**Background**

Electronics assemblers place components with machines whose heads fetch exchangeable vacuum nozzles from a rack. They need a spring-loaded pick-and-place nozzle as a wearing tool. We plan 5,000 a year.

**Goals**

- Hold components up to 0.3 g, with flat tops from 3 mm across, at 80 kPa below ambient. Margin against slipping at 50 m/s² sideways: at least twofold at friction 0.3.
- Take up at least 2 mm of height difference with at most 2.5 N on the component, including a 0.5 bar release puff. The tip stays out while carrying.
- Play at the pick face: within ±0.03 mm sideways and ±1° in turning.
- Reach between neighbours 5 mm tall, staying within a 3 mm component's outline.
- Leak at most 0.05 l/min when closed; air passage at least 1 mm wide.
- Drain static to the holder. Components with steel in them must not cling, and the tip must not glare in the camera's light.
- Open for cleaning with hand tools.

**Constraints**

- Holder: standard nozzle 7, ball-lock, bore 7.15 mm. Shank Ø7.0 × 7 mm, step Ø10; ball groove Ø5.5, its root from 3.3 to 4.8 mm behind the step before rounding. Air leaves at the shank's end.
- Rack: disc Ø16.5, its front face 7.0 mm ahead of the holder's face; then a hub Ø12.2 with two flats 10.2 apart, at least 3 mm long, lowered into a slot. The rack pulls with up to 30 N on release.
- Pick face at most 30 mm from the holder's face; mass at most 10 g.
- Crash loads at the tip: 50 N axially, 20 N sideways, without lasting damage.
- 10 to 40 °C, traces of flux, alcohol wipes, weekly ultrasonic washing.
- Making cost below 30 euros.
- We are a precision-parts firm with moulding, milling, grinding, turning, honing, sheet-metal and assembly shops. Outside suppliers offer heat treatment, castings, ceramics, springs, rubber parts, coatings, printed parts and standard fasteners.

**Design reasoning**

Positions along the axis are in mm from the holder's face, forward to the tip, unless stated otherwise.

**1. What the tip must hold, and what pushes it in**

A 0.3 g component at 50 m/s² pulls sideways with 0.015 N. At friction 0.3 and twofold margin, the vacuum must pull with about 0.1 N. A Ø1.5 mouth gives 1.77 mm² × 0.08 MPa = 0.14 N, a margin of about 2.8. A Ø1.2 mouth gives 0.09 N and falls short.

The same vacuum draws the sliding tube inward, over its whole guide: 7.07 mm² × 0.08 = 0.57 N. The spring must beat that at rest and stay well under 2.5 N at full travel. The crash loads, 50 N and 20 N, size the stops and the slender front.

**2. Spring outside, guide deep in the shank**

A hollow plunger slides in a steel body, with the spring round its front. I considered the spring behind the plunger, inside the shank. Its 7 mm would lie in the air passage, where flux collects, and would leave less than 2 mm of close fit behind the keyway as a seal.

The guide runs back into the shank. If it stopped at the holder's face, everything would move forward by 5.9 mm and the pick face would stand at 31.5, over the 30 allowed. As laid out it stands at 25.6.

**3. A seal that does not hold the tip back**

Spring preload less vacuum pull leaves 0.36 N to keep the tip out. An O-ring's drag could use that up, so the fit itself seals: plunger Ø2.99 in a honed Ø3 bore.

- Behind the keyway and the screw's hole at least 4.85 mm of full fit remains over the whole stroke. Leak when centred: π × 3 × 0.005³ × 0.08 / (12 × 1.8×10⁻¹¹ × 4.85) = 90 mm³/s, or 0.005 l/min. Lying to one side it is about 2.5 times that.
- The guide is 13.3 long and the face 15.5 ahead of it, so play moves the tip by 0.005 + 15.5 × 0.01/13.3 = ±0.017 mm.

Making every plunger fit every bore would need both ground and honed within a few micrometres. The cost aim decides for matching each plunger to a bore instead.

**4. One screw for both stops and the angle**

A cross pin would block the air. A guide screw with a Ø1.19 dog point enters a closed keyway 1.2 wide and 3.69 long, which gives 2.5 mm of stroke. The keyway's ends are the stops and its flanks carry rotation. With the bore's play, the turning play is 0.01/1.37 rad = ±0.42°. Removing the screw frees the plunger.

The keyway's floor lies 0.6 from the axis. A Ø1.2 air hole on the axis would just break into it. The rear hole is therefore 0.35 off centre, which leaves 0.35 mm of wall. The front hole is Ø1.4 and central.

The screw's point clears the floor by 0.2. Head seat, screw length and floor each hold ±0.05, so together they cannot clamp the plunger.

At 50 N, if only the point's far end bears, bending is 50 × 0.8/0.165 = 242 MPa. Doubled for the notch at its root, that is 484 MPa, against about 1300 at yield for hardened 420 stainless. The head is sunk in a Ø4 counterbore, and its R0.5 edge keeps it just inside the barrel's Ø10 at nominal sizes.

**5. Spring**

Stainless wire 0.3, outside Ø4, six active coils: 70,000 × 0.3⁴/(8 × 3.7³ × 6) = 0.23 N/mm. Free length 11, fitted 7: 0.93 N at rest and 1.52 N at full stroke. It is then 4.5 long, and eight coils with unground ends are solid at about 2.7, so the screw stops the plunger first.

**6. A light flange on a steel body**

Flange and hub contain about 650 mm³. Made in one with the steel body they would weigh 5.1 g, against 0.9 g in acetal, and take the nozzle to nearly 12 g. They would also mean turning a Ø7 shank from bar over Ø16.5. So the flange is a green acetal moulding on a steel nose.

- The nose is Ø7.02 in a Ø7 seat. A bead 0.1 high snaps into a groove and is meant to take the rack's pull.
- A fine knurl 1.5 long, under the disc only, keeps the angle. It is drawn plain.
- The disc is 1.7 thick, which leaves a 5.3 barrel for the counterbore.
- The hub's Ø4.4 recess centres the spring's rear end.

**7. A separate tip, and a collar shut in behind it**

Plunger and body need hardened steel for wear, and 420 is magnetic. The tip is therefore a separate tube of 304, blackened against glare. It is Ø2.7 × 6.4, inside a 3 mm component's outline.

It is pressed on a Ø2.02 spigot over 3.7 mm. The 0.02 interference on Ø2 is 1%, so the 0.35 wall yields and grips with about 260 × 0.35/1.0 = 91 MPa. At friction 0.15 that holds roughly 290 N. A hardened tip could crack here.

The acetal collar passes the spring's force to the tip. Its Ø2.1 bore can pass neither tip nor guide, so it goes on the spigot before the tip and needs no fastening.

The 20 N knock bends the spigot's root most: 20 × 8.8/0.622 = 283 MPa, or 566 if the notch at its R0.15 radius doubles it, still under half the yield.

**8. Making 5,000 a year**

- **Body, 420:** turned with shank and bore in one chucking, milled and tapped, hardened, then honed and ground. Honing also clears the cross hole's burr. The bore is straight and open at both ends.
- **Plunger, 420:** turned, keyway milled, drilled from both ends because each hole is already over ten diameters deep, hardened, ground.
- **Tip, 304:** turned, drilled and reamed to stock tool sizes. The drill goes deeper than the reamer.
- **Guide screw, 420:** turned, threaded, slotted, hardened, point ground.
- **Flange and collar, acetal:** injection moulded, each parted at its largest diameter. The flange's bead has 45° flanks, so it strips off a one-piece core.
- **Spring:** coiled from hard-drawn stainless wire, ends closed.

No standard part is used. The spring is made to order by a spring supplier; hardening, blackening and the screw's nylon patch also go outside. Bar and granulate are bought.

**9. Assembly**

1. Wash and dry the metal pieces.
2. Press the flange on the nose until it snaps, one flat in line with the screw hole.
3. Slip the collar on the spigot and press the tip on to a stop, just meeting the collar.
4. Slide the spring on from the rear.
5. Match the plunger to a bore, oil it and push it in, keyway toward the screw hole.
6. Hold the spring slightly compressed, run in the screw until its point drops into the keyway, and tighten it dry. A nylon patch locks the thread.
7. Test stroke, return, force, run-out and leak.

**10. Check against the brief**

| Target | Verdict |
|---|---|
| Hold, twofold | Met: about 2.8 |
| Height difference 2 mm | Met: 2.5 |
| Force 2.5 N | Met: 1.52 + 0.35 from the puff = 1.9 N |
| Tip stays out | Met: 0.93 against 0.57 N |
| Play ±0.03 mm, ±1° | Met: ±0.017 mm, ±0.42° at both ends of travel |
| Reach 5 mm within 3 mm | Met: Ø2.7 over 6.4 |
| Leak 0.05 l/min | To be tested; estimate 0.01 |
| Passage 1 mm | Met: narrowest bore 1.2; the offset holes overlap by 1.2 in length, so a 1 mm ball passes |
| Static | To be tested |
| No clinging, no glare | Tip not magnetic and blackened; to be tested |
| Opens with hand tools | Met: one slotted screw |
| Holder and rack sizes | Met as drawn: shank Ø7 × 7, step Ø10, groove Ø5.5 from 3.3 to 4.8; disc Ø16.5 with its front at 7.0, hub Ø12.2, flats 10.2 apart and about 3.4 long |
| Rack pull 30 N | To be tested on first mouldings |
| 30 mm, 10 g | Met: 25.6 mm, 7.5 g |
| 50 N and 20 N | Plunger and screw met: 566 and 484 MPa with notches, against about 1300; tip joint to be tested |
| Flux, washing, 10 to 40 °C | Stainless and acetal suit it; to be tested |
| 30 euros | Not costed; served by matching, small bar, stock tools and two simple mouldings. Shop times and suppliers' prices must be added up before release |

A trade-off I accept:

- A worn tip is replaced together with its plunger, and the new plunger must be matched to the bore.

Still open:

- The collar is plastic, so in mid-stroke static drains only through the oiled sliding faces. Resistance from tip to shank must be measured there; if it is too high, the collar must be of conductive acetal.
- The close fit depends on weekly cleaning, and on fresh oil after it. A nozzle that sticks afterwards is scrapped. If the washing test shows sticking, the plunger's play must grow, within the leak limit.

design.py (build123d, millimetres) builds the pieces and their assembly, and ends with product, the parts list, where each made piece names the folder of its shop programs. Its other words: bodies: what moves as one, the first standing still; joins: how the copies of a body hold; joints: a tree, each at 0 in the pose drawn; stops: copies that meet at the end of a range; springs: their two ends; order: each copy with the way it comes from, and how far; show: about six seconds of the product at work; stands: false if it is held, hung or bolted down; mounted: what a wall, door or bench holds; part_of: the larger machine; yearly: how many are made in a year; spec: the ratings, loads, sizes and flows of such a product.

FILE: design.py
"""Spring-loaded pick-and-place vacuum nozzle. Each round piece has its axis along z, with the tip toward -z."""
from math import atan2, cos, degrees, radians, sin, tan

from build123d import *


# Shank to the standard nozzle 7, for a ball-lock holder of 7.15
SHANK_D = 7
SHANK_L = 7
GROOVE_D = 5.5
BARREL_D = 10
GROOVE_AT = 3.3  # from the shoulder
GROOVE_W = 1.5  # at the root
FLANK_ANGLE = 60  # from the axis; the holder's balls pull on this flank
LEAD_L = 1.2
LEAD_ANGLE = 45
LAND_R = 0.3  # also blends the flank into the root

# Body
BARREL_L = 5.3
BARREL_CHAMFER = 0.3
EDGE = 0.15
NOSE_L = 5
NOSE_TIGHT = 0.02  # in the flange
KNURL_L = 1.5  # fine and straight, under the disc only; it keeps the flange's angle and is drawn plain
KNURL_DEPTH = 0.1
NOSE_LEAD_L = 0.8
NOSE_LEAD_ANGLE = 20
CATCH_AT = -3.8  # front wall of the groove for the flange's bead
CATCH_W = 1
CATCH_D = 6.6
BORE_D = 3  # honed guide and vacuum port

# Flange
FLANGE_D = 16.5
FLANGE_T = 1.7
RIM_R = 0.3
HUB_D = 12.2
HUB_L = 5
HUB_FLATS = 10.2  # set the nozzle's angle in the changer rack
HUB_CHAMFER = 1.1
HUB_R = 0.5
ROOT_R = 0.3
DRAFT = 0.5
SEAT_D = 7
SEAT_GAP = 0.1  # before the nose, so that the flange sits on the barrel
SEAT_CHAMFER = 0.3
BEAD_H = 0.1  # snaps into the nose's groove; its 45 degree flanks strip off the core
RECESS_D = 4.4

# Guide screw, M2 fine with a dog point. Seat, lengths and keyway floor each hold 0.05.
SCREW_AT = 2.7  # from the flange
SCREW_D = 2
SCREW_PITCH = 0.25
HEAD_D = 3.6
HEAD_H = 1
HEAD_R = 0.5
SLOT_W = 0.6
SLOT_DEPTH = 0.5
SLOT_ANGLE = -65  # from the nozzle's axis, as tightened
COUNTERBORE_D = 4
HEAD_SEAT = 3.8  # from the nozzle's axis
RELIEF_D = 1.65
RELIEF_L = 0.4
SHOULDER_GAP = 0.2  # from the thread's end to the bore
POINT_PLAY = 0.01  # across the keyway
POINT_GAP = 0.2  # over the keyway's floor
POINT_EDGE = 0.1  # lead-in and root radius

# Tip and collar
TIP_D = 2.7
TIP_L = 6.4
MOUTH_D = 1.5
SOCKET_D = 2  # reamed
SOCKET_L = 4
SOCKET_DRILL_D = 1.9
SOCKET_DRILL_L = 4.6
SOCKET_CHAMFER = 0.05
PRESS_L = 3.7  # of the spigot in the socket; the press's stop sets it
TIP_TIGHT = 0.02
COLLAR_D = 4.6
COLLAR_FRONT_D = 2.8
COLLAR_L = 1.9
COLLAR_RIM = 0.5
COLLAR_R = 0.2
COLLAR_BORE = 2.1  # slips over the spigot
PILOT_D = 3.2  # centres the spring's end coil
PILOT_L = 0.5
PILOT_CHAMFER = 0.1

# Spring
SPRING_D = 4
WIRE_D = 0.3
SPRING_L = 7  # fitted
SPRING_FREE = 11  # preload 0.9 N, against the vacuum's pull of 0.6 N
SPRING_COILS = 6

# Plunger
STEM_D = 2.5
STROKE = 2.5
PLUNGER_PLAY = 0.01  # matched to the honed bore and oiled; the fit is the vacuum seal
SPIGOT_R = 0.15
SPIGOT_LEAD_L = 0.3
SPIGOT_LEAD_ANGLE = 15
AIR_D = 1.4  # through spigot and stem
AIR_L = 14.5
AIR_REAR_D = 1.2
AIR_REAR_L = 13
AIR_OFFSET = 0.35  # away from the keyway, to leave a wall under it
DRILL_POINT = 140
KEYWAY_W = 1.2
KEYWAY_FLOOR = 0.6  # from the axis
TAIL_L = 6  # guides, and seals the keyway and screw from the vacuum

NOSE_D = SEAT_D + NOSE_TIGHT
SHANK_END = BARREL_L + SHANK_L
PLUNGER_D = BORE_D - PLUNGER_PLAY
SPIGOT_D = SOCKET_D + TIP_TIGHT
SPIGOT_L = PILOT_L + COLLAR_L + PRESS_L
STEM_L = SPRING_L - PILOT_L
COLLAR_AT = -NOSE_L - SPRING_L
STEP_AT = COLLAR_AT + PILOT_L
FACE_AT = COLLAR_AT - COLLAR_L - TIP_L
KEY_AT = SCREW_AT - STEP_AT
PLUNGER_L = KEY_AT + TAIL_L
POINT_D = KEYWAY_W - POINT_PLAY
KEYWAY_L = STROKE + POINT_D
KEYWAY_AT = KEY_AT - STROKE / 2
SCREW_L = HEAD_SEAT - KEYWAY_FLOOR - POINT_GAP
THREAD_L = HEAD_SEAT - BORE_D / 2 - SHOULDER_GAP
GROOVE_FRONT = BARREL_L + GROOVE_AT
GROOVE_REAR = GROOVE_FRONT + GROOVE_W
LAND_FRONT = GROOVE_REAR + (SHANK_D - GROOVE_D) / 2 / tan(radians(FLANK_ANGLE))
LAND_REAR = SHANK_END - LEAD_L

# The body's corners (radius, z), from the shank's end to the nose; the flange sits against z = 0
SHANK_OUTLINE = [
    (SHANK_D / 2 - LEAD_L * tan(radians(LEAD_ANGLE)), SHANK_END),
    (SHANK_D / 2, LAND_REAR), (SHANK_D / 2, LAND_FRONT),
    (GROOVE_D / 2, GROOVE_REAR), (GROOVE_D / 2, GROOVE_FRONT),
    (SHANK_D / 2 - EDGE, GROOVE_FRONT), (SHANK_D / 2, GROOVE_FRONT - EDGE), (SHANK_D / 2, BARREL_L),
]
BARREL_OUTLINE = [
    (BARREL_D / 2 - BARREL_CHAMFER, BARREL_L), (BARREL_D / 2, BARREL_L - BARREL_CHAMFER), (BARREL_D / 2, 0),
]
NOSE_OUTLINE = [
    (NOSE_D / 2, 0), (NOSE_D / 2, NOSE_LEAD_L - NOSE_L),
    (NOSE_D / 2 - NOSE_LEAD_L * tan(radians(NOSE_LEAD_ANGLE)), -NOSE_L),
]
# The ground corners of the plunger's spigot and of the screw's point, from the free end
SPIGOT_OUTLINE = [
    (SPIGOT_D / 2 - SPIGOT_LEAD_L * tan(radians(SPIGOT_LEAD_ANGLE)), -SPIGOT_L),
    (SPIGOT_D / 2, SPIGOT_LEAD_L - SPIGOT_L), (SPIGOT_D / 2, 0), (STEM_D / 2, 0),
]
POINT_OUTLINE = [
    (POINT_D / 2 - POINT_EDGE, -SCREW_L), (POINT_D / 2, POINT_EDGE - SCREW_L),
    (POINT_D / 2, -THREAD_L), (RELIEF_D / 2, -THREAD_L),
]


def drilled(d, depth):
    """The room that a drill leaves, from z = 0 upward."""
    with BuildPart() as hole:
        with BuildSketch(Plane.XZ):
            Polygon((0, 0), (d / 2, 0), (d / 2, depth), (0, depth + d / 2 / tan(radians(DRILL_POINT / 2))), align=None)
        revolve(axis=Axis.Z)
    return hole.part


def make_body():
    with BuildPart() as body:
        with BuildSketch(Plane.XZ) as section:
            Polygon((0, SHANK_END), *SHANK_OUTLINE, *BARREL_OUTLINE, *NOSE_OUTLINE, (0, -NOSE_L), align=None)
            land = section.vertices().filter_by(lambda v: GROOVE_REAR - EDGE < v.Y < SHANK_END - EDGE)
            fillet(land, LAND_R)
            with Locations((CATCH_D / 2, CATCH_AT)):
                Rectangle(NOSE_D, CATCH_W, align=Align.MIN, mode=Mode.SUBTRACT)
        revolve(axis=Axis.Z)
        with Locations((0, 0, SHANK_END)):
            CounterSinkHole(BORE_D / 2, BORE_D / 2 + EDGE, counter_sink_angle=90)
        chamfer(body.faces().sort_by(Axis.Z)[0].inner_wires()[0].edges(), EDGE)
        screw_seat = Plane((HEAD_SEAT, 0, SCREW_AT), z_dir=(1, 0, 0))
        with BuildSketch(screw_seat):
            Circle(COUNTERBORE_D / 2)
        extrude(amount=BARREL_D / 2, mode=Mode.SUBTRACT)
        with Locations(screw_seat):
            Hole(SCREW_D / 2, HEAD_SEAT)
    return body.part


def make_flange():
    """z = 0 is the rear face."""
    with BuildPart() as flange:
        with BuildSketch():
            Circle(FLANGE_D / 2)
        extrude(amount=-FLANGE_T)
        fillet(flange.edges().filter_by(GeomType.CIRCLE), RIM_R)
        with BuildSketch(Plane((0, 0, -FLANGE_T), x_dir=(1, 0, 0), z_dir=(0, 0, -1))):
            Circle(HUB_D / 2)
            Rectangle(HUB_FLATS, FLANGE_D, mode=Mode.INTERSECT)
        extrude(amount=HUB_L, taper=DRAFT)
        chamfer(flange.faces().sort_by(Axis.Z)[0].edges(), HUB_CHAMFER)
        fillet(flange.edges().filter_by(lambda e: e.center().Z < -FLANGE_T - ROOT_R), HUB_R)
        CounterBoreHole(RECESS_D / 2, SEAT_D / 2, NOSE_L + SEAT_GAP)
        _, seat_floor, rack_face, _ = flange.faces().filter_by(Plane.XY).sort_by(Axis.Z)
        fillet(seat_floor.outer_wire().edges() + rack_face.inner_wires()[0].edges(), ROOT_R)
        chamfer(flange.faces().sort_by(Axis.Z)[-1].inner_wires()[0].edges(), SEAT_CHAMFER)
        with BuildSketch(Plane.XZ):
            with Locations(((SEAT_D - BEAD_H) / 2, CATCH_AT + CATCH_W / 2)):
                Trapezoid(CATCH_W, BEAD_H, 45, rotation=90)
        revolve(axis=Axis.Z)
    return flange.part


def make_plunger():
    """z = 0 is the step behind the collar. The keyway's ends are the stops; its floor stays closed to the air passage."""
    guide_front = STEM_L + (PLUNGER_D - STEM_D) / 2
    with BuildPart() as plunger:
        with BuildSketch(Plane.XZ) as section:
            Polygon((0, -SPIGOT_L), *SPIGOT_OUTLINE, (STEM_D / 2, STEM_L), (PLUNGER_D / 2, guide_front),
                    (PLUNGER_D / 2, PLUNGER_L), (0, PLUNGER_L), align=None)
            fillet(section.vertices().sort_by_distance(SPIGOT_OUTLINE[2])[0], SPIGOT_R)
        revolve(axis=Axis.Z)
        chamfer(plunger.faces().sort_by(Axis.Z)[-1].edges(), EDGE)
        with Locations((0, 0, -SPIGOT_L)):
            add(drilled(AIR_D, AIR_L), mode=Mode.SUBTRACT)
        with Locations((-AIR_OFFSET, 0, PLUNGER_L)):
            add(drilled(AIR_REAR_D, AIR_REAR_L), rotation=(180, 0, 0), mode=Mode.SUBTRACT)
        with BuildSketch(Plane((KEYWAY_FLOOR, 0, KEYWAY_AT), x_dir=(0, 0, 1), z_dir=(1, 0, 0))):
            SlotOverall(KEYWAY_L, KEYWAY_W)
        extrude(amount=PLUNGER_D / 2, mode=Mode.SUBTRACT)
    return plunger.part


def make_collar():
    """z = 0 is the spring's seat. It is shut in between the plunger's step and the tip."""
    bore_r = COLLAR_BORE / 2
    with BuildPart() as collar:
        with BuildSketch(Plane.XZ) as section:
            Polygon((bore_r, PILOT_L), (bore_r, -COLLAR_L), (COLLAR_FRONT_D / 2, -COLLAR_L), (COLLAR_D / 2, -COLLAR_RIM),
                    (COLLAR_D / 2, 0), (PILOT_D / 2, 0), (PILOT_D / 2, PILOT_L), align=None)
            fillet(section.vertices().group_by(Axis.X)[-1], COLLAR_R)
        revolve(axis=Axis.Z)
        chamfer(collar.faces().sort_by(Axis.Z)[-1].edges(), PILOT_CHAMFER)
    return collar.part


def make_tip():
    """z = 0 is the face that takes the component."""
    with BuildPart() as tip:
        with BuildSketch():
            Circle(TIP_D / 2)
        extrude(amount=TIP_L)
        with Locations((0, 0, TIP_L)):
            Hole(MOUTH_D / 2)
            add(drilled(SOCKET_DRILL_D, SOCKET_DRILL_L), rotation=(180, 0, 0), mode=Mode.SUBTRACT)
            CounterSinkHole(SOCKET_D / 2, SOCKET_D / 2 + SOCKET_CHAMFER, SOCKET_L, counter_sink_angle=90)
    return tip.part


def make_spring():
    # A coil with closed ends, drawn as the tube that it fills
    with BuildPart() as spring:
        with BuildSketch():
            Circle(SPRING_D / 2)
            Circle(SPRING_D / 2 - WIRE_D, mode=Mode.SUBTRACT)
        extrude(amount=SPRING_L)
    return spring.part


def make_guide_screw():
    """z = 0 is under the head."""
    thread_chamfer = (SCREW_D - RELIEF_D) / 2
    with BuildPart() as screw:
        with BuildSketch(Plane.XZ) as section:
            Polygon((0, -SCREW_L), *POINT_OUTLINE, (SCREW_D / 2, thread_chamfer - THREAD_L), (SCREW_D / 2, -RELIEF_L),
                    (RELIEF_D / 2, -RELIEF_L), (RELIEF_D / 2, 0), (0, 0), align=None)
            fillet(section.vertices().sort_by_distance(POINT_OUTLINE[2])[0], POINT_EDGE)
        revolve(axis=Axis.Z)
        with BuildSketch():
            Circle(HEAD_D / 2)
        extrude(amount=HEAD_H)
        fillet(screw.faces().sort_by(Axis.Z)[-1].edges(), HEAD_R)
        with BuildSketch(Plane.XY.offset(HEAD_H)):
            Rectangle(2 * HEAD_D, SLOT_W)
        extrude(amount=-SLOT_DEPTH, mode=Mode.SUBTRACT)
    return screw.part


ROLL = -80
LAND_CENTRE = LAND_REAR - LAND_R * tan(radians(LEAD_ANGLE / 2))
TILT = atan2((FLANGE_D - SHANK_D) / 2, LAND_CENTRE + RIM_R)
HEIGHT = (FLANGE_D / 2 - RIM_R) * cos(TILT) + RIM_R * (1 - sin(TILT))
LIE = Pos(0, 0, HEIGHT) * Rot(0, 90 + degrees(TILT), 0) * Rot(0, 0, ROLL)
FRAME = Plane(LIE)
REAR, SIDE = FRAME.z_dir, FRAME.x_dir


def on_axis(z):
    return FRAME.origin + REAR * z


if __name__ == "__main__":
    assembly = Compound(children=[
        LIE * make_body(),  # Body-1
        LIE * make_flange(),  # Flange-1
        LIE * Pos(0, 0, STEP_AT) * make_plunger(),  # Plunger-1
        LIE * Pos(0, 0, COLLAR_AT) * make_collar(),  # Collar-1
        LIE * Pos(0, 0, FACE_AT) * make_tip(),  # Tip-1
        LIE * Pos(0, 0, COLLAR_AT) * make_spring(),  # Spring-1
        LIE * Pos(HEAD_SEAT, 0, SCREW_AT) * Rot(0, 90, SLOT_ANGLE) * make_guide_screw(),  # Guide screw-1
    ])

product = {
    "name": "Pick-and-place vacuum nozzle",
    "yearly": 5000,
    "part_of": "surface-mount placement head",
    "stands": False,
    "mounted": ["Body-1"],  # in use, the head's ball-lock holder carries it by the shank
    "pieces": {
        "Body": {"folder": "body", "material": "stainless steel 420", "finish": "stainless steel",
                 "threads": [{"male": False, "d": SCREW_D, "pitch": SCREW_PITCH,
                              "from": [HEAD_SEAT, 0, SCREW_AT], "to": [BORE_D / 2, 0, SCREW_AT]}]},
        "Flange": {"folder": "flange", "material": "acetal (POM)", "finish": "#1c8c46 plastic"},
        "Plunger": {"folder": "plunger", "material": "stainless steel 420", "finish": "stainless steel"},
        "Collar": {"folder": "collar", "material": "acetal (POM)", "finish": "#1c8c46 plastic"},
        "Tip": {"folder": "tip", "material": "stainless steel 304", "finish": "blackened steel"},  # not magnetic
        # Hard-drawn stainless spring wire
        "Spring": {"folder": "spring", "material": "stainless steel 304", "finish": "stainless steel"},
        # Tightened dry on its head; the nylon locking patch on its thread is left undrawn
        "Guide screw": {"folder": "guide_screw", "material": "stainless steel 420", "finish": "stainless steel",
                        "threads": [{"male": True, "d": SCREW_D, "pitch": SCREW_PITCH,
                                     "from": [0, 0, -RELIEF_L], "to": [0, 0, -THREAD_L]}]},
    },
    "bodies": {"body": ["Body-1", "Flange-1", "Guide screw-1"], "plunger": ["Plunger-1", "Collar-1", "Tip-1"]},
    "joins": [
        ["Flange-1", "Body-1", "press"],
        ["Flange-1", "Body-1", "snap"],
        ["Tip-1", "Plunger-1", "press"],  # metal on metal: it centres, seals and earths the tip
    ],
    "joints": [{"name": "cushion", "type": "slide", "on": "body", "moves": "plunger",
                "at": on_axis(0), "axis": REAR, "range": [0, STROKE]}],
    "stops": [{"joint": "cushion", "at": end, "between": ["Plunger-1", "Guide screw-1"]} for end in (0, STROKE)],
    "springs": [{"copy": "Spring-1", "from": ["body", on_axis(-NOSE_L)], "to": ["plunger", on_axis(COLLAR_AT)]}],
    "order": [
        {"put": ["Body-1"]},
        {"put": ["Flange-1"], "from": -REAR, "travel": 10},
        {"group": "slider", "steps": [
            {"put": ["Plunger-1"]},
            {"put": ["Collar-1"], "from": -REAR, "travel": 8},
            {"put": ["Tip-1"], "from": -REAR, "travel": 6},
            {"put": ["Spring-1"], "from": REAR, "travel": 24}]},
        {"put": ["@slider"], "from": -REAR, "travel": 18},
        {"put": ["Guide screw-1"], "from": SIDE, "travel": 10},
    ],
    "show": [
        {"move": {"cushion": STROKE / 2}, "seconds": 1.2},  # pick
        {"move": {"cushion": 0}, "seconds": 1.2},
        {"move": {"cushion": STROKE}, "seconds": 1.8},  # place
        {"move": {"cushion": 0}, "seconds": 1.8},
    ],
    "spec": {
        "mates": [["Body-1", "nozzle 7", on_axis(BARREL_L), REAR],
                  ["Flange-1", "changer seat", on_axis(-FLANGE_T), -REAR],  # the machine maker's own sizes
                  ["Tip-1", "pick face", on_axis(FACE_AT), -REAR]],
        "vacuum": ["Body-1", "Plunger-1", "Tip-1", "Guide screw-1"],
        "mbar": 200,
        "range_c": [10, 40],
        "grams": 7.5,
        # 0.8 bar below ambient, drawn from the tip to the shank; the valve is in the machine
        "flows": [{"of": "air", "bar": 0.8, "in": on_axis(FACE_AT + 0.5), "out": on_axis(SHANK_END - 0.5), "bore": 1}],
        "loads": [{"on": "Tip-1", "newtons": 50, "way": REAR, "at": on_axis(FACE_AT)},  # driven onto the inner stop
                  {"on": "Tip-1", "newtons": 20, "way": SIDE, "at": on_axis(FACE_AT)}],  # a knock from the side
    },
}
